We keep losing small-axis jobs (labellers, pick-and-place heads, dosing slides) because our smallest motor is too bulky and needs two cables. I want a compact brushless servo motor with a single-cable swivel connector, run from our 230 V drives: 150 W at 8000 rpm, 0.2 N·m at standstill and 0.68 N·m peak. It must know its angle at power-up without homing. No brake.

It bolts to the usual 40 mm servo face: 30 h7 pilot, 2.5 high, two M4 socket screws in opposite corners on a 46 circle, put in from the motor side, and a smooth 8 h7 shaft standing out 25. Keep the body inside the flange's 40 mm except on top, within 55 mm above the shaft axis and 110 mm behind the flange face with the cable leaving forwards. 650 g at most. Belts pull with 60 N halfway along the shaft and couplings push inwards with 25 N; I want 20,000 hours from the bearings at full speed. It sits in factory air up to 40 °C, IP54, no fan, on an aluminium machine plate.

The cable is our nine-pole itec push-pull type: 16.4 mm nose, eight 1 mm contacts on a 9 mm circle and a leading earth in the middle. Fitters must be able to point it forwards or backwards by hand, ideally sideways too, and it should stay put against a 5 N sideways tug 80 mm out from the swivel. We expect 12,000 a year. We have our own motor lines and will pay for tooling that comes back within three years. Aim for €120 factory cost, position sensor included.

---

**What the numbers ask for**

150 W at 8000 rpm (838 rad/s) is 0.18 N·m. The 230 V drive gives a link of about 325 V, so the winding's voltage at full speed must stay well below that. A belt pulling 60 N acts 12.5 mm in front of the flange face and loads the front bearing most. With no fan, most of the winding's heat has to leave through the flange. The 40 mm square leaves four corners: two belong to the M4 mounting screws, so only two are free to hold the motor together.

**Spending 110 mm of length**

From the flange face backwards I allow 5.5 mm of flange, 44.5 of stator housing, 6 of rear bearing shield and 41 of cover over the encoder: 97 mm.

A connector fixed in the rear wall would be simplest. Its insert reaches 11.2 mm behind the shell's front edge and its nose stands 10.8 mm in front of it, so it adds 22 mm and makes 119. It also cannot point forwards. I put the connector on the cover's roof, above the encoder, on a vertical swivel 82.5 mm behind the flange face. Its top is 45.8 mm above the shaft axis.

Two M3x50 screws in the free corners clamp flange, housing and shield. The other two corners are relieved by grooves. Along the housing their walls are 12.5 mm from the axis, which clears a 7 mm M4 head by 0.26 mm. Along the cover the grooves are shallower, since only the key passes there.

**Windings that fill the slots**

A one-piece stator has to be wound by a needle through its slot openings, which must then be wide, and wide openings in a 20 mm bore add cogging. I split the stator into nine separate teeth, wind each in the open and close them into a ring. The openings are then 1 mm. Each coil has 160 turns of 0.2 mm wire, three coils to a phase, against six rotor poles.

- Voltage: 2 × 480 turns × 0.866 × about 0.95 T × 0.020 m × 0.0098 m × 105 rad/s is 16 V peak a phase, or 20 V rms between phases per 1000 rpm. At 8000 rpm that is 160 V rms, 226 V peak; with 0.76 A through the hot winding and its 21 mH about 275 V, under the 325 V link.
- Torque: √3 × 20 / 105 is 0.33 N·m/A. 0.76 A gives 0.25 N·m and 2.3 A gives 0.76, before iron loss, friction, saturation and warm magnets take their share.
- Heat: 3 × 0.76² × 17.1 ohm is 30 W with a cold winding, 41 W at 120 °C. The four sides have 0.016 m², which sheds about 9 W at 60 K over the air. The aluminium plate must take the rest. The winding's temperature, against class F's 155 °C, has still to be worked out.

The housing is shrunk on 0.025 mm tight. Aluminium outgrows steel by 11 µm per metre and kelvin, so on 36 mm that grip is gone after 63 K. Retaining adhesive therefore carries the torque when hot, and the shrink fit only centres. Epoxy fills the winding, carries heat and covers the circuit board that joins the coils.

**A rotor that goes in from the front**

The magnets lie on a laminated core with ribs between them, under a 0.2 mm glass band. The running gap is 0.4 mm. At 8000 rpm a 1.95 g magnet pulls outwards with about 11 N.

The front bearing is a 609 (9 x 24 x 7), whose bore slips over the 8 mm output end. It locates the shaft. The rear is a 607 (7 x 19 x 6), chosen because 19 mm passes the 20 mm stator bore: the finished, balanced rotor goes in with its flange. Bearing centres are 46 mm apart and the belt load hangs 16 mm in front, so the front bearing carries 81 N and the rear 21 N. A wave washer preloads the pair with 35 N, more than the 25 N inward push, so the shaft never lifts off its seat.

The C45 shaft sees 14 MPa in bending at its 7.6 mm undercut (60 N × 10 mm); even tripled for the notch, that is far below the 250 MPa or so that C45 endures.

**Knowing the angle**

A bought single-turn absolute encoder of 18 bits, 30 mm across, sits on a taper at the shaft's end. Developing our own would be hard to pay back within three years at this volume. Bolting its body down rigidly would load it with every hundredth of run-out, so a flat spring arm holds it: soft sideways, stiff in turning. The encoder also reads the winding's temperature sensor and sends everything over one pair of wires, which makes the single cable possible.

**One cable, any direction**

The connector's elbow turns in a base screwed to the cover. A detent would offer only fixed directions, and a clamping screw needs a tool. Instead a four-sided spring sleeve grips the elbow's neck all the time. At an estimated 470 N, × 7 mm × 0.25 friction, it holds 0.8 N·m; the tug asks for 5 N × 80 mm = 0.4. The sleeve also earths the elbow. A lug stops the travel at 330 degrees, so the leads cannot wind up. The 30 degrees left over would cost one side if they lay square to the shaft, so the stop block in the base is placed to put them midway between side and back.

Earth stands 1.5 mm ahead of the other contacts. Two contacts are reserved for a brake and one is spare.

**Tools or chips**

The €120 target settles the shells. If a die costs €25,000, three years' 36,000 pieces carry €0.70 each, less than milling such hollow shapes from solid.

- Flange, rear shield and cover: die-cast A380, machined only on joint faces, seats, seal grooves, bores and threads. They need draft and cored pockets.
- Housing: 6063 extrusion, sawn and bored. Its section is constant, so it needs no draft. The wall behind a groove is 1.2 mm.
- Connector base, elbow, hood and nose: die-cast zinc, which fills their thin walls.
- Stator and rotor sheets: stamped and bonded. One motor takes 513 stator sheets, so nothing else pays.
- End caps, retaining rings and contact carrier: injection moulded in glass-filled plastic. Slot liners are formed from film, and the leak-test port's plug is moulded in silicone.
- Torque arm, friction sleeve and earth spring: stamped from strip.
- Shaft and brass balance discs: turned; the shaft's seats are ground.

Bearings, magnets, encoder, contacts, electrical plugs, seals and screws are bought.

**Leads, assembly and service**

Three phase leads and an earth lead pass over the encoder in a duct under the roof, to a four-pole socket tied to the encoder's back. The connector has its own leads and plugs with slack loops, so cover and connector come off together.

The order is: wind the teeth, close the ring, solder the board, shrink on the housing and pot. Then rotor with flange from the front, rear shield, tie screws, encoder. The connector is built on the bench; its neck is flared under the loose base, which is then screwed to the cover. Last come the plugs, two cover screws, a leak test through a small port, and its plug.

The encoder is reached by undoing two screws. The potted stator and the flared swivel are replaced whole.

**Check against the brief**

- 150 W at 8000 rpm, 0.2 N·m standing, 0.68 N·m peak: calculated, to be tested on an aluminium plate at 40 °C. Hot magnets lose about a tenth, so 2.3 A gives 0.68 N·m with nothing left for saturation and friction: the peak isn't secured until the current limit is raised. Full peak torque fades towards top speed, where the link voltage runs out.
- Angle at power-up: met within one turn. A slide travelling several turns would still home: the buyer must accept that, or the encoder become multi-turn.
- Mounting face and shaft: met, with a 30 × 2.5 pilot, two 4.3 mm holes on 46 and an 8 mm shaft standing out 25. At the cover's mouth the groove comes within 1.46 mm of the screw's axis, so a 3 mm key must lean slightly outwards; a long ball-ended key suits.
- Size: met. 40 mm wide, 45.8 of 55 above the axis, 97 of 110 behind the flange face. Turned backwards, the nose reaches 126.6.
- Mass: 560 g estimated against 650, to be weighed.
- Bearing life: 81 N and the preload weigh like 115 N on the 609, and (3400 / 115)³ million turns last 54,000 hours, the 607 about as long: fatigue meets the 20,000. The grease's life must be worked out hot, and tested.
- IP54: to be tested. The shaft has no lip seal, only the front bearing's own seals, which don't touch the inner ring, so this is the weakest place. A 609 with rubbing seals, or a lip seal, must be chosen before release.
- Cable forwards and backwards: met. Sideways: met on both sides. From forwards the elbow turns 120 degrees one way and 210 the other, so both sides and the back lie at least 30 degrees from the stop. Before release the elbow must be turned to all four sides with its leads fitted. Forwards, the nose ends 38.4 mm behind the mounting face, so plug and cable must fit there or pass over the plate's edge; the plug's length, still to be asked for, decides which.
- 5 N tug: 0.8 against 0.4 N·m by calculation, but friction varies, and 0.06 mm of casting error or wear a side halves the grip. The fits must be toleranced for that; to be tested.
- Plug fit: to be tried against the cable's plug before the tools are cut.
- €120: not costed. Castings, extrusion, stampings and the bought encoder serve it. Quotes for the encoder and every tool must show it, and the three-year payback.

design.py (build123d, millimetres) builds the pieces and their assembly, and ends with product, the parts list, where each made piece names the folder of its shop programs. Its other words: bodies: what moves as one, the first standing still; joins: how the copies of a body hold; joints: a tree, each at 0 in the pose drawn; holds_by: the pair that keeps a setting, or hand, or load; flexible: thin and springy; stops: copies that meet at the end of a range; cables: drawn only; order: each copy with the way it comes from, and how far; show: about six seconds of the product at work; stands: false if it is held, hung or bolted down; mounted: what a wall, door or bench holds; part_of: the larger machine; in_place: wound, tied or threaded where it sits; yearly: how many are made in a year; spec: the ratings, loads, sizes and flows of such a product; drives: what moves each axis. Part 1 of 2:

FILE: design.py
"""Brushless servo motor, 40 mm flange, 150 W at 8000 rpm, with a one-cable swivel connector."""

import math
from functools import cache

from build123d import *


# Pieces on the motor's axis have z along the shaft and y up; stations are measured from the flange face.

# Body
SIDE = 40
HALF = SIDE / 2
CORNER_R = 1.5
EDGE_R = 1.3  # where a relief groove meets a face
FLANGE_T = 5.5
HOUSING_L = 44.5
SHIELD_T = 6
COVER_L = 41
HOUSING_END = -FLANGE_T - HOUSING_L
SHIELD_END = HOUSING_END - SHIELD_T
GROOVE = 12.5  # axis to the walls of the two relief grooves, which clear an M4 socket head
GROOVE_R = 3.75
LEAD = 0.3  # lead-in chamfers
PRESS = 0.02  # interference of pressed seats
BOND = 0.02  # play of seats that are bonded with retaining compound
PLAY = 0.03  # clearance of spigots
PITCH = {2: 0.4, 2.5: 0.45, 3: 0.5}  # metric coarse threads
SMALL_SCREW_D = 2  # connector base and torque arm

# Front flange: the standard 40 mm servo face, with a pilot of 30 h7 and two M4 on a 46 circle
PILOT_D = 30
PILOT_H = 2.5
RECESS_D = 14
BOLT_CIRCLE = 46
MOUNT_D = 4.3
FLANGE_DRAFT = 1.5
CORNER = BOLT_CIRCLE / 2 * math.cos(math.radians(45))
MOUNT_HOLES = [(-CORNER, CORNER), (CORNER, -CORNER)]
TIE_HOLES = [(CORNER, CORNER), (-CORNER, -CORNER)]
LIP_T = 1.3  # wall in front of the snap ring
RELIEF_D = 21  # keeps the shoulder on the outer ring
FRONT_BEARING = (9, 24, 7, 13.8)  # 609: bore, outside, width, inner ring
FRONT_POCKET_D = FRONT_BEARING[1] + BOND  # H7: warm aluminium would let go of a pressed ring
CIRCLIP_GROOVE = (25.2, 1.3)  # DIN 472 24 x 1.2
CIRCLIP_EDGE = 1.8
FLANGE_BACK = -FRONT_BEARING[2] - CIRCLIP_GROOVE[1] - CIRCLIP_EDGE
FLANGE_CORE = (13.9, 16.2, -4.2)  # ring-shaped coring behind the face: radii and floor

# Spigots and housing
STATOR_D = 36
SHRINK_FIT = 0.025  # 125 MPa at the relief grooves' roots; it centres the stator, and adhesive carries the torque when hot
SPIGOT_L = 4
GLAND_AT = 1.2
GLAND_W = 1.3  # groove for 1 mm cord
GLAND_DEPTH = 0.8
LAND_D = 35.4  # the stator's stop
FRONT_SEAT_L = 5
TIE_D, TIE_L, TIE_CLEAR = 3, 50, 3.4  # their ends fill the flange's small holes
TIE_SINK = (5.8, 4.7)  # counterbore
TIP_RELIEF = (3, 1.2)  # for the tips of the cover screws

# Rear shield; its origin lies on its rear face
ROOF = 26  # axis to the raised roof
ROOF_FRONT = 22.7
ROOF_HALF = 14.5
ROOF_R = 1.7
COVER_GROOVE_R = 2.5
SHIELD_DRAFT = 0.12  # a side, over its thickness
REAR_BEARING = (7, 19, 6, 10.8)  # 607
REAR_FLOOR = 2.5
REAR_FLOAT = 0.01  # the outer ring slides
WASHER_H = 1  # the wave washer at work
CREEP_RING_AT = REAR_FLOOR + WASHER_H + REAR_BEARING[2] / 2  # an O-ring keeps the outer ring from creeping round
SHIELD_HOLE_D = 12
SHIELD_CORE = (11.6, 16.1, 3.2)  # radii and floor
COVER_SEAT_D = 35
RIM = (16.2, 2)  # the cover's spigot: inner radius and height
POST_AT, POST_D, POST_H = 13.6, 5.6, 3  # for the torque arm
SLOT_ANGLE = 47  # lead slot, to each side of the top
SLOT_INNER = 12.3
DUCT_HALF, DUCT_TOP, DUCT_R = 7.8, 23, 2  # cable duct under the roof
POCKET_TOP, POCKET_DEPTH = 22, 3.4  # where the leads rise into the duct
EARTH_R, EARTH_ANGLE, EARTH_BOSS_D = 13.2, 152, 6.4
SENSOR_R, SENSOR_ANGLE = 13.9, -30
SENSOR_SLOT = (3.8, 28)  # width and angle: the plug passes, and the stator may stand 7 degrees off
SEAL_OFFSET = 1.2  # cover seal, outside the cover's room
SEAL_CORD, SEAL_W, SEAL_DEPTH = 0.8, 1, 0.62

# Encoder cover; its origin lies on its mouth
COVER_DRAFT = 0.75
COVER_END_R = 0.6
COVER_STEP = 1  # the rear face's side strips lie deeper
ROOM_D, ROOM_L, ROOM_DRAFT = 34.4, 38, 1.5
COVER_SEAT_L = 2.5
CORNER_CORE = (5, 22)  # coring in the two full corners: mouth and depth
COVER_HOLES = [(-17.2, -11.5), (17.2, 11.5)]
COVER_SCREW_D, COVER_SCREW_L, COVER_CLEAR = 2.5, 45, 2.9
NOTCH_W, NOTCH_FLOOR = 6.6, -38.6
PORT_AT = (5.3, -16.2)  # leak-test port
PORT_D, PORT_DEPTH = 3, 4.5
PORT_NOTCH = (2.3, 10.5, -13, -38.3)  # from x, to x, up to y, floor
PORT_PAD = (8, 2)  # radius and height
PLUG_W, PLUG_H, PLUG_TAB = 5.6, 2.6, 3.1  # the tab reaches the bottom face
PLUG_STEM, PLUG_RIB_D = 2.2, 3.5  # two ribs, squeezed 14%
SEAT = 25.3  # axis to the connector's seat
SWIVEL_AT = -26.5
SEAT_END = 13  # from the swivel axis
BASE_THREAD, BASE_DRILL = 6, 7  # depths
NECK_HOLE_D, NECK_HOLE_DEPTH = 16.5, 4.5

# Stator, nine teeth; a tooth's own x runs outward along it
TEETH = 9
SHEET_T, SHEETS = 0.35, 57
STACK = SHEET_T * SHEETS
STACK_FRONT = -17
STACK_REAR = STACK_FRONT - STACK
STACK_MID = STACK_FRONT - STACK / 2
BORE_D = 20
TOOTH_W = 3.5
SLOT_OPEN, SHOE_TIP = 1, 0.6
SHOE_AT, YOKE_AT = 10.9, 15.2  # ends of the tooth's shank
SLOT_R = 0.4
TONGUE = (17.1, 0.55, 0.5)  # radius, half width, height
PEG_D, PEG_L, PEG_FIT = 0.8, 1.4, 0.06
CAP_PEG_AT, RING_PEG_AT = 15.4, 17.15
LINER_T, LINER_OVER = 0.25, 1.8  # it stands out of the stack at both ends, and laps the end caps
LINER_L = STACK + 2 * LINER_OVER
LINER_GAP, LINER_OPEN = 0.05, (13, 13.6)  # its flaps: to the middle of the slot, and the radii where they end
CAP_R, CAP_PLAY, CAP_DRAFT = 0.6, 0.02, 0.5
CAP_T = LINER_OVER + CAP_R
CAP_INNER = (10.1, 5.2, 4.4)  # wall over the shoe: inner radius, width, height
CAP_OUTER = (16.6, 8, 5)  # wall over the yoke: outer radius, width, height
CAP_TOWER = (2.4, 6)  # the board's seat: width and height
COIL_FROM, COIL_TO, COIL_GAP = 11.15, 14.9, 0.37  # along the tooth, and to the middle of the slot
COIL_TURNS, COIL_WIRE, COIL_OHMS = 160, 0.2, 5.7
TERMINAL_AT, TERMINAL_W, TERMINAL_L, TERMINAL_SEAT_D = (15.85, 2), 0.4, 5, 0.5  # square wire, whose corners bite into a round seat
TERMINAL_FOOT, WRAP_TURNS = 2.6, 4  # its height over the stack; the turns of a coil's end round it
RING = (16.7, 17.6, 1.6)  # retaining ring: radii and height
BOARD = (20.5, 35, 1)  # bore, outside, thickness
BOARD_FRONT = STACK_REAR - CAP_TOWER[1]
BOARD_REAR = BOARD_FRONT - BOARD[2]
POTTING_REAR = BOARD_REAR - 1.5  # covers the joints and grips the leads
TERMINAL_HOLE_D, PHASE_HOLE_D, SENSOR_HOLE_D = 0.8, 0.8, 2.7
PHASE_R = 14.1
PHASE_ANGLES = {"U": 130, "V": 90, "W": 50}
SENSOR_D, SENSOR_L, SENSOR_UP = 2.6, 9, 3.5  # over its sleeve of 0.5 wall; its tip lies between two coil heads
TOOTH_PITCH = 360 / TEETH
TOOTH_ANGLES = [90 + TOOTH_PITCH * (k + 0.5) for k in range(TEETH)]

# Rotor, six poles
POLES = 6
ROTOR_SHEET_T, ROTOR_SHEETS = 0.5, 40
ROTOR_L = ROTOR_SHEET_T * ROTOR_SHEETS
CORE_D, CORE_SEAT_D = 14.7, 10
MAGNET_BORE, MAGNET_T, MAGNET_ANGLE = 14.8, 2, 48  # the bore leaves 0.05 for the glue
MAGNET_CROWN = 6  # radius of its loaf-shaped back, which keeps cogging to 0.0025 N m
RIB_W, RIB_H = 1.4, 0.7  # between the magnets
BAND_T = 0.2  # leaves a running gap of 0.4
DISC_D, DISC_T = 18.6, 3

# Shaft: output end 8 h7 x 25, smooth, with an M3 centre hole
SHAFT_D, SHAFT_L, TIP_CHAMFER = 8, 25, 0.5
UNDERCUT_D, UNDERCUT_L = 7.6, 1.6
JOURNAL_FIT = 0.006  # k5: it widens the inner rings, so the bearings have C3 clearance
SNAP_GROOVE, SNAP_RING = (8.6, 1.1), (1.3, 1)  # SW 9: its groove, and its width and thickness
COLLAR_D, STEP_D = 11.8, 9
REAR_JOURNAL_AT = SHIELD_END + REAR_FLOOR + WASHER_H + REAR_BEARING[2]
TAPER = (6.6, 5.8, -54, -62)  # 1:10 encoder seat: diameters and stations
CENTRE_D, CENTRE_MOUTH = 3, 4
CENTRE_THREAD, CENTRE_DRILL = 8, 10  # depths

# Encoder and torque arm
ARM_T = 0.3
ARM_RING, ARM_BAR = (10.4, 14.4), 1.8  # the link round the hub
ARM_BEAM, ARM_R = 0.6, 0.4
ARM_EYE_AT, ARM_EYE_D, ARM_HOLE_D = 10.9, 5, 2.2
ARM_AT = SHIELD_END - POST_H - ARM_T
ENCODER_D, ENCODER_L, ENCODER_FOOT, ENCODER_THREAD = 30, 20, 1.5, 6
ENCODER_BACK = ARM_AT - ENCODER_L
ENCODER_SHAFT_D, ENCODER_NOSE, ENCODER_SCREW_AT, ENCODER_SCREW_L = 9, -56, -72, 16
ENCODER_GROOVE = (3, 12.6)  # for the sensor's leads: width, and the radius of its floor
SIGNAL_PLUG, SIGNAL_PITCH, SOCKET_WALL, SOCKET_DEPTH = (4, 2.6, 5), 2, 0.6, 3  # two-pole plugs
SIGNAL_SOCKETS = [((9, 6), 0), ((5.4, -6), 90)]  # data and sensor, on the encoder's back: place and turn

# Power plug and socket behind the encoder; their z is the way in, from the socket's mouth
POWER_BODY, POWER_R, POWER_PITCH = (7.4, 6.8), 0.4, 3
POWER_SOCKET_L, POWER_PLUG_L, TOWER = 17, 8, (2.5, 6)  # a pole's tower: width and length
LATCH = (3, 0.8, 0.5, 3)  # width, thickness, barb, and where it catches
POWER_AT, STRAP_AT = (-3, -1.5), 7  # the socket's mouth; the height of its cable tie
STRAP_W, STRAP_T, STRAP_BAR = 2.5, 1, 1  # the tie, and the bar in the encoder's back that it passes under

# Swivel connector, nine-pole, for an itec push-pull plug; its origin lies on the swivel axis at the seat, x along the barrel
BASE_W, BASE_R, BASE_H = 24.8, 2.2, 5.2
BASE_PITCH, LUG_H, SCALLOP_D, SCALLOP_R = 20.5, 3, 5, 1.6
COLLAR_OUT_D, COLLAR_H = 24.4, 8.35
BASE_RIB = (2, 5.4, 12.8, 8)  # from x, to x, out to y, height
ZINC_DRAFT = 1
NECK_D, NECK_END_D, NECK_BORE_D, NECK_PLAY = 18, 14, 11.2, 0.1
BASE_HOLE_D = NECK_END_D + NECK_PLAY
BASE_FLOOR, SLEEVE_TOP, STOP_FLOOR, LIP_TOP = 1, 4.2, 7, 1.4
SLEEVE_ROOM_D = 16.8
NECK_GLAND_AT = 5.1
BASE_SEAL_D = 20
STOP = (9.5, 11, 15)  # track: radii, and the width of block and lug in degrees
SWIVEL_RANGE = (-210, 120)  # 330 degrees; the blind sector lies between side and back
SLEEVE_T, SLEEVE_SIDES, SLEEVE_R = 0.6, 4, 4.7
SLEEVE_H = SLEEVE_TOP - BASE_FLOOR
SLEEVE_SQUEEZE = 0.09  # its corners stand 0.03 into the base besides: 470 N on the neck in all, which holds 0.8 N m
FLARE_T, FLARE = 0.9, 0.55  # the lip, and how far it is rolled out at 45 degrees
TURRET_R, TURRET_FROM, TURRET_TOP, TURRET_DRAFT = 11.3, 8.4, 11.6, 1.5
BARREL_R, BARREL_AT, BARREL_END = 9.6, 10.7, 33.3
SPINE_TOP, SPINE_REAR, SPINE_FRONT = 20.5, 9, 4.6
SEAM_TOP, SEAM_KNEE, SEAM_ANGLE, SEAM_END = 16, -3.6, 24, 24
THROAT = [(13.3, TURRET_FROM), (17.3, 5.4, 2.5)]  # clears the base as the elbow turns
WAY_D, WAY_FROM = 14.7, -5.6  # cable way along the barrel
HUMP = [(WAY_FROM, 10.15), (14.2, 9.8), (18.7, 6.2), (18.9, 2)]  # floor over the throat
TONGUE_FROM = 6
TENON_R, TENON_W, TENON_L, TENON_PLAY = 8.4, 7.2, 2, 0.1
HOOD_SCREW_D, HOOD_SCREW_AT, HOOD_SINK_D, HOOD_SCREW_DOWN = 2.5, -8, 5.8, 0.55
HOOD_THREAD, HOOD_DRILL = 5, 6  # depths
LOCK_AT, LOCK_D, LOCK_L, DIMPLE = 30.6, 2, 4, (3.6, 0.4)
NOSE_D, NOSE_L = 16.4, 10.8
SHANK_D, SHANK_L, NOSE_GAP = 15.4, 7, 0.1  # the lock pin, not the shoulder, places the nose
TRACKS, TRACK_DEPTH, TRACK_ANGLE = 2, 0.4, 40
TRACK_ANGLES = [180 - TRACK_ANGLE - k * 360 / TRACKS for k in range(TRACKS)]
SOCKET_D, CARRIER_D, CARRIER_DRAFT = 13.4, 13.3, 0.5
KEY_W, KEY_TOP, KEY_FROM = 2, 5, 2  # polarising rib in the nose: width, distance from the axis, and its end, the carrier's stop
# Each contact stands in a well of its own, for a socket in a tower 2.6 across; through air or along the plastic it is
# 3.5 from the shell and 5.7 from its neighbour in front, and as far at the crimps
CARRIER_FRONT, CARRIER_REAR = 9, -11.2  # from the contacts' shoulders
WELL_D, WELL_FLOOR = 2.8, 1.5
PIN_CIRCLE, PIN_PITCH, PIN_BARREL_D, PIN_BARB = 9, 42, 1.6, 0.09
PIN_D, PIN_L, PIN_BODY_D, PIN_BODY_L, PIN_SEAT_L = 1, 6.5, 1.8, 8.5, 2.5
EARTH_LEAD = 1.5  # earth makes first and breaks last
PIN_ANGLES = [270 + PIN_PITCH * (k - 3.5) for k in range(8)]  # the wide gap at the top is the rib's
EARTH_PIN, PHASE_PINS, DATA_PINS = 9, {"U": 2, "V": 3, "W": 4}, (7, 6)
SPRING_T, SPRING_W, SPRING_R, SPRING_EYE_D, SPRING_HOLE_D = 0.4, 1.8, 1, 3.2, 1.65  # earth spring
SPRING_LEGS = [(6, 0), (3.3, 78), (1, 115)]  # length and heading of foot, leg and lead-in
SPRING_REST, SPRING_ROOM = 2.5, 1  # the foot lies on the carrier to that radius, and is free beyond

# Leads
POWER_WIRE, SIGNAL_WIRE = 1, 0.6  # 0.25 and 0.08 mm2 under PTFE
DATA_WIRE = 1.2  # 0.08 mm2 under reinforced insulation, 0.4 thick, since it runs beside the phases
BEND = 3.6  # bend radius, in diameters
DUCT_RUN, LEAD_PITCH = 19.2, 1.2  # the lower power leads over the axis, and the others over them
LOOP_TOP, DATA_LOOP = 11, -6  # where the connector's leads lean toward the neck; the lowest point of the data pair
LOWER, UPPER = (14.5, 16), (15.8, 12)  # two layers in the barrel: height, and how far behind the carrier they fan out
# each lead's pole in the power plug, its place in the neck (ahead, across), and its layer
POWER_LEADS = {"earth": ((-1, 1), (-2.7, -2), UPPER), "U": ((-1, -1), (-1.4, -2), LOWER), "V": ((1, -1), (-1.4, -0.6), LOWER), "W": ((1, 1), (-2.7, -0.6), UPPER)}
DATA_LEADS = [((0, 2.7), LOWER), ((0, 1.2), LOWER)]
LUG_T, LUG_L, LUG_BARREL, LUG_ANGLE = 0.5, 7, 2, 51
NECK_SLEEVING, SENSOR_SLEEVING = (10.8, 0.5, 8.6), (3.4, 0.4, 14.5)  # outside, wall and length


def polar(r, angle):
    return (r * math.cos(math.radians(angle)), r * math.sin(math.radians(angle)))


def slope(angle):
    return math.tan(math.radians(angle))


BASE_HOLES = [(x * BASE_PITCH / 2, y * BASE_PITCH / 2) for x in (-1, 1) for y in (-1, 1)]
POSTS = [(-POST_AT, 0), (POST_AT, 0)]
ARM_EYES = [(0, -ARM_EYE_AT), (0, ARM_EYE_AT)]
EARTH_AT = polar(EARTH_R, EARTH_ANGLE)
PINS = [polar(PIN_CIRCLE / 2, angle) for angle in PIN_ANGLES] + [(0, 0)]
EARTH_SEAT = Pos(0, 0, -PIN_BODY_L) * Rot(0, 0, 90)
TERMINALS = [(TERMINAL_AT[0], side * TERMINAL_AT[1]) for side in (-1, 1)]
UP = (Align.CENTER, Align.CENTER, Align.MIN)
DOWN = (Align.CENTER, Align.CENTER, Align.MAX)


def profile(points, plane=Plane.XZ):
    """A closed outline; a point's third number rounds that corner."""
    with BuildSketch() as flat:
        with BuildLine():
            Polyline([p[:2] for p in points], close=True)
        make_face()
        for x, y, r in (p for p in points if len(p) == 3):
            fillet(flat.vertices().sort_by_distance((x, y, 0))[0], r)
    face = flat.face()
    return plane * (face if face.normal_at().Z > 0 else -face)


def drafted(face, start, end, angle):
    """A prism on a face in XY, from one height to another, that narrows by the draft angle."""
    way = Vector(0, 0, end - start)
    prism = Solid.extrude(face.moved(Pos(0, 0, start)), way)
    return prism.draft([f for f in prism.faces() if f.bounding_box().size.Z > 0.01], Plane((0, 0, start), z_dir=way), angle)


def disc(d):
    return Face(Wire.make_circle(d / 2))


def sector(inner, outer, middle, width):
    with BuildSketch() as flat:
        Circle(outer)
        Circle(inner, mode=Mode.SUBTRACT)
        add(profile([(0, 0), *(polar(2 * outer, middle + k * width / 2) for k in (-1, 0, 1))], Plane.XY), mode=Mode.INTERSECT)
    return flat.face()


def strip(corners, thickness, radius):
    """The edge of a bent strip whose middle runs through the corners; radius lies inside the bends."""
    with BuildSketch() as flat:
        with BuildLine():
            FilletPolyline(*corners, radius=radius + thickness / 2)
        trace(line_width=thickness)
    return flat.sketch


def blind(d, depth, thread_depth=0):
    """A hole drilled down from z = 0, with its point; with a thread, d is the thread's size."""
    core = d - PITCH[d] if thread_depth else d
    mouth = [(d / 2, 0), (d / 2, -thread_depth)] if thread_depth else []
    with BuildPart() as hole:
        revolve(profile([(0, 0), *mouth, (core / 2, -thread_depth), (core / 2, -depth), (0, -depth - 0.3 * core)]), Axis.Z)
    return hole.part


# ---------------------------------------------------------------- body


def housing_outline():
    h, g = HALF, GROOVE
    return [(-h, -h, CORNER_R), (g, -h, EDGE_R), (g, -g, GROOVE_R), (h, -g, EDGE_R),
            (h, h, CORNER_R), (-g, h, EDGE_R), (-g, g, GROOVE_R), (-h, g, EDGE_R)]


def roofed_outline(h=HALF, g=ROOF_HALF, groove_r=COVER_GROOVE_R, w=ROOF_HALF, roof=ROOF):
    return [(-h, -h, CORNER_R), (g, -h, EDGE_R), (g, -g, groove_r), (h, -g, EDGE_R), (h, h, CORNER_R), (w, h, 0.8),
            (w, roof, ROOF_R), (-w, roof, ROOF_R), (-w, g, groove_r), (-h, g, EDGE_R)]


def keyhole(grow=0):
    """The cover's room: round for the encoder, with the cable duct on top."""
    with BuildSketch() as flat:
        Circle(ROOM_D / 2 + grow)
        with Locations((0, (DUCT_TOP + grow) / 2)):
            RectangleRounded(2 * (DUCT_HALF + grow), DUCT_TOP + grow, DUCT_R + grow)
        fillet(flat.vertices().filter_by(lambda v: 0 < v.Y < ROOM_D / 2), 3 - grow)
    return flat.face()


def spigot(root, way, length=SPIGOT_L):
    """Half section of a spigot that enters the housing, with its O-ring groove."""
    r, floor = (STATOR_D - PLAY) / 2, STATOR_D / 2 - GLAND_DEPTH
    steps = [(r, 0), (r, GLAND_AT), (floor, GLAND_AT), (floor, GLAND_AT + GLAND_W), (r, GLAND_AT + GLAND_W), (r, length - LEAD), (r - LEAD, length)]
    return [(x, root + way * z) for x, z in [(0, 0), *steps, (0, length)]]


def coring(core, top):
    """Half section of a ring-shaped cored pocket, open at top."""
    inner, outer, floor = core
    lean = abs(top - floor) * slope(2)
    return profile([(inner, top), (inner + lean, floor, 0.7), (outer - lean, floor, 0.7), (outer, top)])


def flange_outline():
    with BuildSketch() as plate:
        RectangleRounded(SIDE, SIDE, CORNER_R)
    return plate.face()


@cache
def make_front_flange():
    back, pocket, (groove_d, groove_w) = FLANGE_BACK, FRONT_POCKET_D / 2, CIRCLIP_GROOVE
    seat = -FRONT_BEARING[2]
    with BuildPart() as flange:
        add(drafted(flange_outline(), -FLANGE_T, 0, FLANGE_DRAFT))
        revolve(profile([(0, 0), (PILOT_D / 2, 0), (PILOT_D / 2, PILOT_H - LEAD), (PILOT_D / 2 - LEAD, PILOT_H), (0, PILOT_H)]), Axis.Z)
        revolve(profile(spigot(-FLANGE_T, -1, -FLANGE_T - back)), Axis.Z)
        revolve(coring(FLANGE_CORE, back), Axis.Z, mode=Mode.SUBTRACT)
        revolve(profile([(0, PILOT_H), (RECESS_D / 2, PILOT_H), (RECESS_D / 2, PILOT_H - LIP_T), (RELIEF_D / 2, PILOT_H - LIP_T), (RELIEF_D / 2, 0),
                         (pocket, 0), (pocket, seat), (groove_d / 2, seat), (groove_d / 2, seat - groove_w), (pocket, seat - groove_w),
                         (pocket, back + LEAD), (pocket + LEAD, back), (0, back)]), Axis.Z, mode=Mode.SUBTRACT)
        with Locations(*MOUNT_HOLES):
            CounterSinkHole(MOUNT_D / 2, MOUNT_D / 2 + LEAD, FLANGE_T, 90)
        with Locations(*TIE_HOLES):
            CounterSinkHole(TIE_D / 2, TIE_CLEAR / 2, FLANGE_T, 90)
    return flange.part


def housing_bore():
    """Half section of the housing's bore, from its rear face."""
    r, land, stop = STATOR_D / 2, LAND_D / 2, STACK_FRONT - HOUSING_END
    return [(r + LEAD, 0), (r, 2 * LEAD), (r, stop), (land, stop), (land, HOUSING_L - FRONT_SEAT_L - 1), (r, HOUSING_L - FRONT_SEAT_L),
            (r, HOUSING_L - 2 * LEAD), (r + LEAD, HOUSING_L)]


@cache
def make_stator_housing():
    with BuildPart() as housing:
        extrude(profile(housing_outline(), Plane.XY), HOUSING_L)
        revolve(profile([(0, 0), *housing_bore(), (0, HOUSING_L)]), Axis.Z, mode=Mode.SUBTRACT)
        with Locations(*TIE_HOLES):
            Hole(TIE_CLEAR / 2)
        with Locations(*COVER_HOLES):
            add(blind(*TIP_RELIEF).moved(Rot(180, 0, 0)), mode=Mode.SUBTRACT)
    return housing.part


def shield_outlines():
    """The band's section at its rear and at its front face."""
    front = roofed_outline(HALF - SHIELD_DRAFT, GROOVE, GROOVE_R, ROOF_HALF - SHIELD_DRAFT, ROOF_FRONT)
    return profile(roofed_outline(), Plane.XY), profile(front, Plane.XY.offset(SHIELD_T))


def lead_pocket():
    with BuildSketch() as flat:
        with Locations((0, (POCKET_TOP + SLOT_INNER) / 2)):
            RectangleRounded(2 * DUCT_HALF, POCKET_TOP - SLOT_INNER, DUCT_R)
    return flat.face()


def lead_slots():
    """Through the shield's floor, for the phase leads and for the sensor's."""
    width, angle = SENSOR_SLOT
    with BuildSketch() as flat:
        add(sector(SLOT_INNER, SHIELD_CORE[1] - 0.4, 90, 2 * SLOT_ANGLE))
        add(sector(SENSOR_R - width / 2, SENSOR_R + width / 2, SENSOR_ANGLE, angle))
        fillet(flat.vertices(), 1.2)
    return [drafted(face, 0, SHIELD_CORE[2] + 1, 3) for face in flat.faces()]


@cache
def shield_body():
    """The rear shield without its bore, groove and screw holes."""
    top, rim = SHIELD_T + SPIGOT_L, (COVER_SEAT_D - PLAY) / 2
    with BuildPart() as shield:
        loft(shield_outlines(), ruled=True)
        revolve(profile(spigot(SHIELD_T, 1)), Axis.Z)
        revolve(coring(SHIELD_CORE, top), Axis.Z, mode=Mode.SUBTRACT)
        add(drafted(disc(EARTH_BOSS_D), SHIELD_CORE[2] - 1, SHIELD_T, 2).moved(Pos(*EARTH_AT)))
        # the cover's spigot, open at the top for the leads, and the torque arm's posts
        revolve(profile([(RIM[0] - 0.1, 0), (rim, 0), (rim, LEAD - RIM[1]), (rim - LEAD, -RIM[1]), (RIM[0], -RIM[1])]), Axis.Z)
        with Locations((0, HALF, 0)):
            Box(2 * DUCT_HALF, HALF, RIM[1], align=DOWN, mode=Mode.SUBTRACT)
        with Locations(*POSTS):
            add(drafted(disc(POST_D + 0.4), 0, -POST_H, 3))
        # ways for the phase and sensor leads
        add(drafted(lead_pocket(), 0, POCKET_DEPTH, 3), mode=Mode.SUBTRACT)
        add(lead_slots(), mode=Mode.SUBTRACT)
    return shield.part


@cache
def make_rear_shield():
    top, pocket = SHIELD_T + SPIGOT_L, (REAR_BEARING[1] + REAR_FLOAT) / 2
    with BuildPart() as shield:
        add(shield_body())
        revolve(profile([(0, 0), (SHIELD_HOLE_D / 2, 0), (SHIELD_HOLE_D / 2, REAR_FLOOR), (pocket, REAR_FLOOR), (pocket, top - LEAD), (pocket + LEAD, top), (0, top)]), Axis.Z, mode=Mode.SUBTRACT)
        with Locations((0, 0, CREEP_RING_AT)):
            Cylinder(REAR_BEARING[1] / 2 + GLAND_DEPTH, GLAND_W, mode=Mode.SUBTRACT)
        with BuildSketch():
            add(keyhole(SEAL_OFFSET + SEAL_W / 2))
            add(keyhole(SEAL_OFFSET - SEAL_W / 2), mode=Mode.SUBTRACT)
        extrude(amount=SEAL_DEPTH, mode=Mode.SUBTRACT)
        with Locations(*TIE_HOLES):
            Cylinder(TIE_CLEAR / 2, SHIELD_T, align=UP, mode=Mode.SUBTRACT)
            Cylinder(TIE_SINK[0] / 2, TIE_SINK[1], align=UP, mode=Mode.SUBTRACT)
        with Locations(*COVER_HOLES, EARTH_AT):
            Cylinder(COVER_SCREW_D / 2, SHIELD_T, align=UP, mode=Mode.SUBTRACT)
        with Locations(*POSTS):
            Cylinder(SMALL_SCREW_D / 2, 2 * SHIELD_T, mode=Mode.SUBTRACT)
    return shield.part


def seat_plane():
    """The connector's seat on the cover: x along the shaft, z up."""
    return Plane((0, SEAT, SWIVEL_AT), (0, 0, 1), (0, 1, 0))


@cache
def cover_body():
    """The encoder cover without its seats and screw holes."""
    x0, x1, port_top, port_floor = PORT_NOTCH
    reach = HALF + 4
    with BuildPart() as cover:
        add(drafted(profile(roofed_outline(), Plane.XY), 0, -COVER_L, COVER_DRAFT))
        fillet(cover.edges().group_by(Axis.Z)[0], COVER_END_R)
        for side in (-1, 1):
            step = [(ROOF_HALF - 1.4, -COVER_L), (ROOF_HALF - 0.2, COVER_STEP - COVER_L), (reach, COVER_STEP - COVER_L), (reach, -COVER_L)]
            extrude(profile([(side * x, z) for x, z in step]), SIDE, both=True, mode=Mode.SUBTRACT)
        rims = cover.edges().filter_by_position(Axis.Z, COVER_STEP - COVER_L - 0.01, COVER_STEP - COVER_L + 0.01)
        fillet([edge for edge in rims if abs(edge.center().X) > ROOF_HALF], COVER_END_R)
        with BuildPart(mode=Mode.SUBTRACT) as room:
            add(drafted(keyhole(), 0, -ROOM_L, ROOM_DRAFT))
            fillet(room.edges().group_by(Axis.Z)[0], 0.8)
            add(drafted(disc(2 * PORT_PAD[0]), -ROOM_L, PORT_PAD[1] - ROOM_L, 10).moved(Pos((x0 + x1) / 2, PORT_AT[1])), mode=Mode.SUBTRACT)
        with Locations(*TIE_HOLES):
            add(drafted(disc(CORNER_CORE[0]), 0, -CORNER_CORE[1], 2), mode=Mode.SUBTRACT)
        # notches in the rear edge for the two screws and the port's plug
        for x, y in COVER_HOLES:
            with BuildSketch(mode=Mode.PRIVATE) as notch:
                with Locations((x + math.copysign(NOTCH_W / 2, x), y)):
                    SlotCenterToCenter(NOTCH_W, NOTCH_W)
            add(drafted(notch.face(), -COVER_L, NOTCH_FLOOR, 3), mode=Mode.SUBTRACT)
        notch = profile([(x0, -reach), (x1, -reach), (x1, port_top, 2.8), (x0, port_top, 2.8)], Plane.XY)
        add(drafted(notch, -COVER_L, port_floor, 3), mode=Mode.SUBTRACT)
    return cover.part


@cache
def make_encoder_cover():
    seat = COVER_SEAT_D / 2
    with BuildPart() as cover:
        add(cover_body())
        revolve(profile([(0, 0), (seat + LEAD, 0), (seat, -LEAD), (seat, -COVER_SEAT_L), (0, -COVER_SEAT_L)]), Axis.Z, mode=Mode.SUBTRACT)
        with Locations(*COVER_HOLES):
            Hole(COVER_CLEAR / 2)
        add(blind(PORT_D, PORT_DEPTH).moved(Pos(*PORT_AT, PORT_NOTCH[3]) * Rot(180, 0, 0)), mode=Mode.SUBTRACT)
        # the connector's seat
        with Locations(seat_plane()):
            with Locations((SEAT_END, 0)):
                Box(SIDE, SIDE, 2, align=(Align.MAX, Align.CENTER, Align.MIN), mode=Mode.SUBTRACT)
            Cylinder(NECK_HOLE_D / 2, NECK_HOLE_DEPTH, align=DOWN, mode=Mode.SUBTRACT)
            with Locations(*BASE_HOLES):
                add(blind(SMALL_SCREW_D, BASE_DRILL, BASE_THREAD), mode=Mode.SUBTRACT)
    return cover.part


@cache
def make_port_plug():
    stem, rib, half = PORT_D / 2 - 0.15, PLUG_RIB_D / 2, PLUG_W / 2
    with BuildPart() as plug:
        add(drafted(profile([(-half, -PLUG_TAB, 0.5), (half, -PLUG_TAB, 0.5), (half, half, half - 0.1), (-half, half, half - 0.1)], Plane.XY), 0, PLUG_H, 1))
        fillet(plug.edges().group_by(Axis.Z)[-1], LEAD)
        ribs = [(r, foot + z) for foot in (-PLUG_STEM, -PLUG_STEM / 2) for r, z in ((stem, 0), (rib, 0.45), (rib, 0.7), (stem, 0.9))]
        revolve(profile([(0, -PLUG_STEM), *ribs, (stem, 0), (0, 0)]), Axis.Z)
    return plug.part


# ---------------------------------------------------------------- stator


def tooth_corners():
    """One side of a tooth, from the bore to the yoke's inner end."""
    turn = TOOTH_PITCH / 2
    edge = lambda r: polar(r, turn - math.degrees(math.asin(SLOT_OPEN / 2 / r)))
    return [edge(BORE_D / 2), edge(BORE_D / 2 + SHOE_TIP), (SHOE_AT, TOOTH_W / 2), (YOKE_AT, TOOTH_W / 2), (YOKE_AT, YOKE_AT * slope(turn))]


@cache
def tooth_face():
    turn, outer, (at, half, high) = TOOTH_PITCH / 2, (STATOR_D + SHRINK_FIT) / 2, TONGUE
    side = tooth_corners()
    joint = lambda a: [Vector(x, y).rotate(Axis.Z, a) for x, y in ((at - half, 0), (at, high), (at + half, 0), (outer, 0))]
    with BuildSketch() as flat:
        with BuildLine():
            Polyline(*side, *joint(turn))  # tongue
            Polyline(*[(x, -y) for x, y in side], *joint(-turn))  # groove
            ThreePointArc(polar(outer, -turn), (outer, 0), polar(outer, turn))
            ThreePointArc(side[0], (BORE_D / 2, 0), (side[0][0], -side[0][1]))
        make_face()
        fillet(flat.vertices().filter_by(lambda v: abs(abs(v.Y) - TOOTH_W / 2) < 1e-6), SLOT_R)
    return flat.face()


@cache
def make_stator_sheet():
    with BuildPart() as sheet:
        with BuildSketch():
            add(tooth_face())
            with Locations((CAP_PEG_AT, 0), (RING_PEG_AT, 0)):
                Circle(PEG_D / 2, mode=Mode.SUBTRACT)
        extrude(amount=SHEET_T)
    return sheet.part


def liner_path():
    """The middle of the film: a flap, along the shoe, the tooth and the yoke, and the other flap."""
    tip, knee, heel = (Vector(p) for p in tooth_corners()[1:4])
    along, across = (Vector(polar(1, TOOTH_PITCH / 2 + turn)) for turn in (0, 90))
    shoe, half = (knee - tip).normalized(), LINER_T / 2
    knee += Vector(half * slope(shoe.get_angle(heel - knee) / 2), half)
    heel += Vector(-half, half)
    fold = lambda point, way: point - way * ((point.dot(across) + LINER_GAP + half) / way.dot(across))
    first, last = (along * r - across * (LINER_GAP + half) for r in LINER_OPEN)
    return [first, fold(knee, shoe), knee, heel, fold(heel, Vector(0, 1)), last]


@cache
def make_slot_liner():
    """Its two flaps are held open for winding, and then close round the coil."""
    with BuildPart() as liner:
        extrude(strip(liner_path(), LINER_T, SLOT_R - LINER_T), LINER_L / 2, both=True)
    return liner.part


def cap_walls():
    """The plans of the inner wall, the outer wall and its tower; they stand behind the liners."""
    shoe = [(x - CAP_PLAY, y) for x, y in tooth_corners()[1:3]]
    with BuildSketch() as inner:
        add(profile([(0, shoe[0][1]), *shoe, *[(x, -y) for x, y in shoe[::-1]], (0, -shoe[0][1])], Plane.XY))
        Rectangle(STATOR_D, CAP_INNER[1], mode=Mode.INTERSECT)
        Circle(CAP_INNER[0], mode=Mode.SUBTRACT)
    walls = [inner.face()]
    for width in (CAP_OUTER[1], CAP_TOWER[0]):
        with BuildSketch() as outer:
            Circle(CAP_OUTER[0])
            with Locations((YOKE_AT + CAP_PLAY, 0)):
                Rectangle(STATOR_D, width, align=(Align.MIN, Align.CENTER), mode=Mode.INTERSECT)
        walls.append(outer.face())
    return list(zip(walls, (CAP_INNER[2], CAP_OUTER[2], CAP_TOWER[1])))


def peg():
    with BuildPart() as pin:
        Cylinder((PEG_D + PEG_FIT) / 2, PEG_L, align=DOWN)
        chamfer(pin.edges().sort_by(Axis.Z)[0], 0.15)
    return pin.part


@cache
def make_end_cap():
    """Its bridge is as wide as the tooth, so that the liners lap it; the rear one takes the coil's two terminals."""
    half, start = TOOTH_W / 2 - CAP_PLAY, SHOE_AT - 0.4
    with BuildPart() as cap:
        bridge = profile([(-half, 0), (half, 0), (half, CAP_T, CAP_R), (-half, CAP_T, CAP_R)], Plane.YZ.offset(start))
        extrude(bridge, YOKE_AT + 0.4 - start)
        for plan, high in cap_walls():
            add(drafted(plan, 0, high, CAP_DRAFT))
        with Locations((CAP_PEG_AT, 0)):
            add(peg())  # into the tooth
        with Locations(*[(*p, TERMINAL_FOOT) for p in TERMINALS]):
            Cylinder(TERMINAL_SEAT_D / 2, TERMINAL_L, align=UP, mode=Mode.SUBTRACT)
    return cap.part


def coil_section(x, build=None):
    """The winding's outline across the tooth; it builds up as far as the slot allows."""
    half = TOOTH_W / 2 + LINER_T
    build = x * slope(TOOTH_PITCH / 2) - COIL_GAP - half if build is None else build
    with BuildSketch(Plane.YZ.offset(x)) as flat:
        RectangleRounded(2 * (half + build), STACK + 2 * (CAP_T + build), CAP_R + build)
    return flat.sketch


def coil_ends(grow=0):
    """Start and finish: each runs over the rear cap's wall, and is wrapped round its terminal and soldered there."""
    level = -STACK / 2 - CAP_OUTER[2]
    with BuildPart() as ends:
        with Locations(*[(*p, level) for p in TERMINALS]):
            Cylinder(TERMINAL_SEAT_D / 2 + COIL_WIRE + grow, WRAP_TURNS * COIL_WIRE + grow, align=DOWN)
            with Locations(Pos(0, 0, -COIL_WIRE) * Rot(0, -90, 0)):
                Cylinder(COIL_WIRE / 2 + grow, TERMINAL_AT[0] - COIL_TO + COIL_WIRE, align=UP)
    return ends.part


@cache
def make_coil():
    with BuildPart() as coil:
        loft([coil_section(COIL_FROM), coil_section(COIL_TO)], ruled=True)
        extrude(coil_section(COIL_FROM, 0), COIL_TO - COIL_FROM, mode=Mode.SUBTRACT)
        add(coil_ends())
        with Locations(*TERMINALS):
            Box(TERMINAL_W, TERMINAL_W, 2 * STACK, mode=Mode.SUBTRACT)
    return coil.part


@cache
def make_retaining_ring():
    inner, outer, high = RING
    with BuildPart() as ring:
        revolve(profile([(inner, 0), (outer, 0), (outer - 0.02, high), (inner + 0.02, high)]), Axis.Z)
        with PolarLocations(RING_PEG_AT, TEETH):
            add(peg())
    return ring.part


def terminal_holes(angle):
    return [Vector(p).rotate(Axis.Z, angle) for p in TERMINALS]


PHASE_HOLES = [polar(PHASE_R, angle) for angle in PHASE_ANGLES.values()]
SENSOR_AT = polar(SENSOR_R, SENSOR_ANGLE)


@cache
def make_connection_board():
    with BuildPart() as board:
        with BuildSketch():
            Circle(BOARD[1] / 2)
            Circle(BOARD[0] / 2, mode=Mode.SUBTRACT)
            with Locations(*[p for a in TOOTH_ANGLES for p in terminal_holes(a)]):
                Circle(TERMINAL_HOLE_D / 2, mode=Mode.SUBTRACT)
            with Locations(*PHASE_HOLES):
                Circle(PHASE_HOLE_D / 2, mode=Mode.SUBTRACT)
            with Locations(SENSOR_AT):
                Circle(SENSOR_HOLE_D / 2, mode=Mode.SUBTRACT)  # the sensor's seat
        extrude(amount=BOARD[2])
    return board.part


@cache
def make_temperature_sensor():
    """Its origin lies on its tip; the closed sleeve reaches out of the resin, and its leads touch nothing of the board."""
    with BuildPart() as sensor:
        Cylinder(SENSOR_D / 2, SENSOR_L, align=DOWN)
        fillet(sensor.edges().sort_by(Axis.Z)[-1], SENSOR_D / 2 - 0.1)
    return sensor.part


@cache
def make_potting():
    """The resin round the winding and the board; under vacuum it also fills the coils and the liners' laps"""
    bore, head, board, rear = BORE_D / 2 + 0.02, STACK / 2 + CAP_TOWER[1], BOARD_REAR - STACK_MID, POTTING_REAR - STACK_MID
    slots = BORE_D / 2 + SHOE_TIP - 0.1
    with BuildPart() as resin:
        revolve(profile([(bore, head), (LAND_D / 2, head), (LAND_D / 2, STACK / 2), (slots, STACK / 2), (slots, -STACK / 2), (STATOR_D / 2, -STACK / 2),
                         (STATOR_D / 2, rear), (bore, rear)]), Axis.Z)
        with BuildSketch():
            RegularPolygon(YOKE_AT + 2 * CAP_PLAY, TEETH, major_radius=False, rotation=90)
            Circle(slots - 0.02, mode=Mode.SUBTRACT)
        extrude(amount=LINER_L / 2, both=True, mode=Mode.SUBTRACT)
        with BuildPart(mode=Mode.PRIVATE) as tooth:
            loft([coil_section(COIL_FROM - 0.4), coil_section(YOKE_AT + 0.1)], ruled=True)
            tip = Vector(tooth_corners()[0]) + Vector(polar(1, TOOTH_PITCH / 2)) * 0.7
            shoe = [(BORE_D / 2 - 2, tooth_corners()[0][1] - 0.5), tooth_corners()[0], (tip.X, tip.Y)]
            extrude(profile([*shoe, *[(x, -y) for x, y in shoe[::-1]]], Plane.XY), STACK / 2, both=True)
            for plan, high in cap_walls():
                extrude(plan, STACK / 2 + high, both=True)
            add(coil_ends(0.02))
            with Locations(*TERMINALS):
                Box(TERMINAL_W, TERMINAL_W, STACK / 2 + TERMINAL_FOOT + TERMINAL_L, align=DOWN)
        with Locations(*[Rot(0, 0, a) for a in TOOTH_ANGLES]):
            add(tooth.part, mode=Mode.SUBTRACT)
        with BuildSketch():
            Circle(RING[1])
            Circle(RING[0], mode=Mode.SUBTRACT)
        extrude(amount=STACK / 2 + RING[2], both=True, mode=Mode.SUBTRACT)
        add(make_temperature_sensor().moved(Pos(*SENSOR_AT, -STACK / 2 - SENSOR_UP)), mode=Mode.SUBTRACT)
        revolve(profile([(BOARD[0] / 2, board), (BOARD[1] / 2, board), (BOARD[1] / 2, -head), (BOARD[0] / 2, -head)]), Axis.Z, mode=Mode.SUBTRACT)
        with Locations(*[(*p, board) for p in PHASE_HOLES]):
            Cylinder((POWER_WIRE + PLAY) / 2, board - rear, align=DOWN, mode=Mode.SUBTRACT)
    return resin.part


# ---------------------------------------------------------------- rotor


def shaft_front():
    """Half section of the shaft from its tip to the collar."""
    out, cut, journal = SHAFT_D / 2, UNDERCUT_D / 2, (FRONT_BEARING[0] + JOURNAL_FIT) / 2
    groove, wide = SNAP_GROOVE[0] / 2, SNAP_GROOVE[1]
    return [(out - TIP_CHAMFER, SHAFT_L), (out, SHAFT_L - TIP_CHAMFER), (out, PILOT_H + UNDERCUT_L), (cut, PILOT_H + UNDERCUT_L - 0.6), (cut, PILOT_H),
            (journal - LEAD, PILOT_H), (journal, PILOT_H - LEAD), (journal, wide), (groove, wide), (groove, 0), (journal, 0),
            (journal, -FRONT_BEARING[2]), (COLLAR_D / 2, -FRONT_BEARING[2])]


def shaft_rear():
    """Half section of the shaft from its encoder end to the collar."""
    large, small, start, end = TAPER
    journal, seat = (REAR_BEARING[0] + JOURNAL_FIT) / 2, (CORE_SEAT_D + PRESS) / 2
    seat_end = STACK_FRONT - ROTOR_L - DISC_T - 1.5
    return [(small / 2, end), (large / 2, start), (journal, start + 0.6), (journal, REAR_JOURNAL_AT), (STEP_D / 2, REAR_JOURNAL_AT),
            (STEP_D / 2, seat_end), (seat, seat_end + 1), (seat, STACK_FRONT + DISC_T), (COLLAR_D / 2, STACK_FRONT + DISC_T)]


@cache
def make_shaft():
    with BuildPart() as shaft:
        revolve(profile([(0, SHAFT_L), *shaft_front(), *shaft_rear()[::-1], (0, TAPER[3])]), Axis.Z)
        with Locations(Pos(0, 0, SHAFT_L), Pos(0, 0, TAPER[3]) * Rot(180, 0, 0)):
            add(blind(CENTRE_D, CENTRE_DRILL, CENTRE_THREAD), mode=Mode.SUBTRACT)
            Cone(CENTRE_D / 2, CENTRE_MOUTH / 2, (CENTRE_MOUTH - CENTRE_D) / 2 / slope(30), align=DOWN, mode=Mode.SUBTRACT)  # 60 degree centres
    return shaft.part


@cache
def make_rotor_sheet():
    with BuildPart() as sheet:
        with BuildSketch():
            Circle(CORE_D / 2)
            with PolarLocations(CORE_D / 2, POLES, 180 / POLES):
                RectangleRounded(2 * RIB_H, RIB_W, 0.3)
            Circle(CORE_SEAT_D / 2, mode=Mode.SUBTRACT)
        extrude(amount=ROTOR_SHEET_T)
    return sheet.part


def magnet_face():
    with BuildSketch() as flat:
        add(sector(MAGNET_BORE / 2, BORE_D / 2, 0, MAGNET_ANGLE))
        with Locations((MAGNET_BORE / 2 + MAGNET_T - MAGNET_CROWN, 0)):
            Circle(MAGNET_CROWN, mode=Mode.INTERSECT)
    return flat.face()


@cache
def make_magnet():
    with BuildPart() as magnet:
        extrude(magnet_face(), ROTOR_L)
    return magnet.part


@cache
def make_rotor_band():
    """The tape lies on the magnets' crowns, and its resin fills the hollows between them."""
    with BuildPart() as band:
        with BuildSketch():
            Circle(MAGNET_BORE / 2 + MAGNET_T + BAND_T)
            Circle(MAGNET_BORE / 2 + 0.7 * MAGNET_T, mode=Mode.SUBTRACT)
            with PolarLocations(0, POLES):
                add(magnet_face(), mode=Mode.SUBTRACT)
        extrude(amount=ROTOR_L)
    return band.part

@cache
def make_balance_disc():
    with BuildPart() as ring:
        Cylinder(DISC_D / 2, DISC_T, align=UP)
        Hole(CORE_SEAT_D / 2)
        chamfer(ring.edges().group_by(Axis.Z)[-1], LEAD)
    return ring.part


# ---------------------------------------------------------------- encoder


@cache
def make_torque_arm():
    """Two thin beams run from the posts to a floating link, and two more, square to them, on to the encoder.

    It gives 0.01 sideways for 0.7 N, and holds 170 N m a radian against turning.
    """
    corner = ARM_EYE_AT + ARM_BEAM / 2
    with BuildPart() as arm:
        with BuildSketch() as flat:
            Rectangle(2 * corner, 2 * corner)
            Rectangle(3 * corner, ARM_BAR, rotation=45, mode=Mode.INTERSECT)
            Circle(ARM_RING[1] / 2)
            with PolarLocations(0, 2):
                with Locations((ARM_EYE_AT, corner / 2)):
                    Rectangle(ARM_BEAM, corner)
                with Locations((corner / 2, ARM_EYE_AT)):
                    Rectangle(corner, ARM_BEAM)
                with Locations((POST_AT, 0)):
                    Rectangle(POST_AT - corner + ARM_BEAM, ARM_EYE_D, align=(Align.MAX, Align.CENTER))
            with Locations(*POSTS, *ARM_EYES):
                Circle(ARM_EYE_D / 2)
            fillet(flat.vertices().filter_by(lambda v: min(abs(abs(v.X) - POST_AT), abs(v.X), abs(v.Y)) > 1e-3), ARM_R)
            Circle(ARM_RING[0] / 2, mode=Mode.SUBTRACT)
            with Locations(*POSTS, *ARM_EYES):
                Circle(ARM_HOLE_D / 2, mode=Mode.SUBTRACT)
        extrude(amount=ARM_T)
    return arm.part


@cache
def make_encoder_body():
    """Its origin lies on its two feet, where the torque arm is screwed on."""
    groove, floor = ENCODER_GROOVE
    with BuildPart() as body:
        with Locations((0, 0, -ENCODER_FOOT)):
            Cylinder(ENCODER_D / 2, ENCODER_L - ENCODER_FOOT, align=DOWN)
        chamfer(body.edges().filter_by(GeomType.CIRCLE), 0.8)
        with Locations(*ARM_EYES):
            Cylinder(ARM_EYE_D / 2, ENCODER_FOOT, align=DOWN)
            Cylinder(SMALL_SCREW_D / 2, ENCODER_THREAD, align=DOWN, mode=Mode.SUBTRACT)
        with GridLocations(2 * (POST_AT + 2), 0, 2, 1):
            with BuildSketch(mode=Mode.PRIVATE) as relief:
                SlotCenterToCenter(4, 5.4)
            add(Solid.extrude(relief.face(), (0, 0, -ENCODER_L)), mode=Mode.SUBTRACT)  # for the screwdriver
        Hole(ENCODER_SHAFT_D / 2 + 0.05)
        with PolarLocations(floor, 1, SENSOR_ANGLE):
            Box(ENCODER_D, groove, ENCODER_L, align=(Align.MIN, Align.CENTER, Align.MAX), mode=Mode.SUBTRACT)
        # the eye for the cable tie
        with Locations((POWER_AT[0], STRAP_AT, -ENCODER_L)):
            Box(POWER_BODY[0] + 2 * STRAP_T + 0.6, STRAP_W + 0.3, STRAP_BAR + STRAP_T + 0.3, align=UP, mode=Mode.SUBTRACT)
        with BuildSketch(Plane.XZ.offset(-STRAP_AT)):
            with Locations((POWER_AT[0], STRAP_BAR / 2 - ENCODER_L)):
                RectangleRounded(POWER_BODY[0], STRAP_BAR, POWER_R)
        extrude(amount=STRAP_W / 2 + 0.15, both=True)
        for place in plug_places():
            with Locations(Pos(0, 0, -ARM_AT) * place):
                with Locations((0, 0, -SOCKET_WALL)):
                    Box(SIGNAL_PLUG[0] + 2 * SOCKET_WALL, SIGNAL_PLUG[1] + 2 * SOCKET_WALL, SOCKET_DEPTH + SOCKET_WALL, align=UP)  # socket
                add(keyed_plug(SIGNAL_PLUG[0] - 2 * PRESS), mode=Mode.SUBTRACT)
    return body.part


def plug_places():
    """The floors of the encoder's data and sensor sockets, which face rearward."""
    return [Pos(*p, ENCODER_BACK - SOCKET_WALL) * Rot(0, 0, turn) * Rot(180, 0, 0) for p, turn in SIGNAL_SOCKETS]


@cache
def make_encoder_shaft():
    large, small, start, end = TAPER
    cone = lambda z: (small + (large - small) * (z - end) / (start - end)) / 2
    outer, rear = ENCODER_SHAFT_D / 2, ENCODER_SCREW_AT - 4
    with BuildPart() as hub:
        revolve(profile([(cone(ENCODER_NOSE), ENCODER_NOSE), (outer - LEAD, ENCODER_NOSE), (outer, ENCODER_NOSE - LEAD), (outer, rear), (3, rear), (3, ENCODER_SCREW_AT),
                         (1.6, ENCODER_SCREW_AT), (1.6, end - 0.5), (cone(end - 0.5), end - 0.5)]), Axis.Z)
    return hub.part


def keyed_plug(width):
    with BuildPart() as plug:
        Box(width, *SIGNAL_PLUG[1:], align=UP)
        with Locations((0, SIGNAL_PLUG[1] / 2)):
            Box(1, SOCKET_WALL, SIGNAL_PLUG[2], align=UP)  # key
    return plug.part


@cache
def make_signal_plug():
    return keyed_plug(SIGNAL_PLUG[0])


def towers(play=0):
    """The four poles; two have bevelled corners, so that the plug goes in one way only."""
    with BuildSketch() as flat:
        with GridLocations(POWER_PITCH, POWER_PITCH, 2, 2):
            Rectangle(TOWER[0] + play, TOWER[0] + play)
        chamfer([v for face in flat.faces() if face.center().X * face.center().Y > 0 for v in face.vertices().group_by(Axis.X)[0]], 0.6)
    return flat.sketch


@cache
def make_power_socket():
    wide, _, barb, catch = LATCH
    side = -POWER_BODY[0] / 2
    with BuildPart() as socket:
        with BuildSketch():
            RectangleRounded(*POWER_BODY, POWER_R)
        extrude(amount=POWER_SOCKET_L)
        extrude(towers(0.1), TOWER[1] + 0.2, mode=Mode.SUBTRACT)
        extrude(profile([(side, catch - 3 * barb), (side - barb - 0.1, catch), (side, catch)]), wide / 2, both=True)  # the latch's ramp
    return socket.part


@cache
def make_power_plug():
    wide, thick, barb, catch = LATCH
    side, root = -POWER_BODY[0] / 2, 2 - POWER_PLUG_L
    hook, arm = side - 0.1, side - barb - 0.2
    with BuildPart() as plug:
        with BuildSketch():
            RectangleRounded(*POWER_BODY, POWER_R)
        extrude(amount=-POWER_PLUG_L)
        extrude(towers(), TOWER[1])
        extrude(profile([(side, root), (arm, root), (arm, catch + 0.03), (hook, catch + 0.03), (hook, catch + 0.6), (arm, catch + 2), (arm - thick, catch + 2),
                         (arm - thick, root - 1.5), (side, root - 1.5)]), wide / 2, both=True)
    return plug.part


# ---------------------------------------------------------------- connector


@cache
def make_connector_base():
    x0, x1, out, high = BASE_RIB
    bore, hole = NECK_D / 2, BASE_HOLE_D / 2
    with BuildPart() as base:
        with BuildSketch(mode=Mode.PRIVATE) as foot:
            RectangleRounded(BASE_W, BASE_W, BASE_R)
        add(drafted(foot.face(), 0, BASE_H, ZINC_DRAFT))
        fillet(base.edges().group_by(Axis.Z)[-1], 0.4)
        revolve(profile([(0, 1), (COLLAR_OUT_D / 2, 1), (COLLAR_OUT_D / 2 - 0.13, COLLAR_H, 0.5), (0, COLLAR_H)]), Axis.Z)
        with BuildPart() as rib:
            add(drafted(profile([(x0, -out, 0.6), (x1, -out, 0.6), (x1, -10), (x0, -10)], Plane.XY), 0, high, ZINC_DRAFT))
            fillet(rib.edges().group_by(Axis.Z)[-1], 0.4)
        # seats for the four screws
        for x, y in BASE_HOLES:
            seat = [(-SCALLOP_D / 2, -SCALLOP_D / 2, SCALLOP_R), (SCALLOP_D, -SCALLOP_D / 2), (SCALLOP_D, SCALLOP_D), (-SCALLOP_D / 2, SCALLOP_D)]
            seat = profile([(x + math.copysign(1, x) * p[0], y + math.copysign(1, y) * p[1], *p[2:]) for p in seat], Plane.XY)
            add(drafted(seat, COLLAR_H, LUG_H, 2), mode=Mode.SUBTRACT)
        with Locations(*BASE_HOLES):
            Cone(1.15, 1.25, LUG_H, align=UP, mode=Mode.SUBTRACT)
        # stepped bore: the flare's seat, the sleeve's room, the seal's land and the stop's track
        revolve(profile([(0, 0), (hole + FLARE, 0), (hole, FLARE), (hole, BASE_FLOOR), (SLEEVE_ROOM_D / 2, BASE_FLOOR), (SLEEVE_ROOM_D / 2, SLEEVE_TOP),
                         (bore, SLEEVE_TOP), (bore, STOP_FLOOR - LEAD), (bore + LEAD, STOP_FLOOR), (STOP[1], STOP_FLOOR), (STOP[1], COLLAR_H), (0, COLLAR_H)]), Axis.Z, mode=Mode.SUBTRACT)
        with BuildSketch(Plane.XY.offset(STOP_FLOOR)):
            add(sector(STOP[0], STOP[1] + 0.3, 180 + SWIVEL_RANGE[1] + STOP[2], STOP[2]))
        extrude(amount=COLLAR_H - STOP_FLOOR)
        inner, outer = ((BASE_SEAL_D + 1 + side * GLAND_W) / 2 for side in (-1, 1))
        revolve(profile([(inner - 0.05, 0), (inner, GLAND_DEPTH), (outer, GLAND_DEPTH), (outer + 0.05, 0)]), Axis.Z, mode=Mode.SUBTRACT)
    return base.part


def sleeve_path():
    """The middle of the strip: a polygon that is open at one corner, where its ends bear on the base."""
    flat, half = NECK_END_D / 2 - SLEEVE_SQUEEZE + SLEEVE_T / 2, 180 / SLEEVE_SIDES
    end = Vector(flat, -math.sqrt((SLEEVE_ROOM_D / 2) ** 2 - (flat + SLEEVE_T / 2) ** 2)).rotate(Axis.Z, half)
    corners = [Vector(polar(flat / math.cos(math.radians(half)), 2 * k * half)) for k in range(1, SLEEVE_SIDES)]
    return [end, *corners, Vector(end.X, -end.Y)]


@cache
def make_friction_sleeve():
    """Drawn free. Its corners bear on the base, and the neck bends its sides out; so it also earths the elbow."""
    with BuildPart() as sleeve:
        extrude(strip(sleeve_path(), SLEEVE_T, SLEEVE_R), SLEEVE_H)
    return sleeve.part


def along_barrel(x):
    """The plane across the barrel at x: its z points to the nose, its y up."""
    return Plane((x, 0, BARREL_AT), (0, 1, 0), (1, 0, 0))


def seam_height(x):
    return SEAM_TOP - max(x - SEAM_KNEE, 0) * slope(SEAM_ANGLE)


def under_seam():
    rear, floor = -2 * TURRET_R, -5
    with BuildPart() as room:
        extrude(profile([(rear, floor), (SEAM_END, floor), (SEAM_END, seam_height(SEAM_END)), (SEAM_KNEE, SEAM_TOP), (rear, SEAM_TOP)]), BASE_W, both=True)
    return room.part


def way_radius(x):
    return WAY_D / 2 - (BARREL_END - x) * slope(ZINC_DRAFT)


def cable_way():
    """The cored way along the barrel; it opens toward the nose."""
    return Solid.make_cone(way_radius(WAY_FROM), way_radius(BARREL_END), BARREL_END - WAY_FROM, along_barrel(WAY_FROM))


@cache
def way_floor():
    """The cable way's floor over the throat; where it rises above the seam it is a tongue, which the hood slides over."""
    with BuildPart() as floor:
        add(under_seam())
        add(Solid.make_cone(way_radius(TONGUE_FROM) - 0.1, way_radius(TONGUE_FROM) - 0.35, SEAM_END - TONGUE_FROM, along_barrel(TONGUE_FROM)))
        extrude(profile([(WAY_FROM, 2), *HUMP]), BARREL_R, both=True, mode=Mode.INTERSECT)
    return floor.part


def tenon(play=0):
    """It stands out of the elbow's end face, and holds the hood's front down and in line."""
    root, r = SEAM_END - 2, TENON_R + play
    with BuildPart() as lip:
        add(Solid.make_cone(r + 0.1, r - 0.1, SEAM_END + TENON_L + play - root, along_barrel(root)))
        Box(2 * BARREL_END, TENON_W + 2 * play, BARREL_AT, align=UP, mode=Mode.INTERSECT)
        add(cable_way(), mode=Mode.SUBTRACT)
    return lip.part


def turret_edge(z):
    """A point of the turret's wall, which is drafted both ways from the barrel's axis."""
    return (TURRET_R - abs(z - BARREL_AT) * slope(TURRET_DRAFT), z)
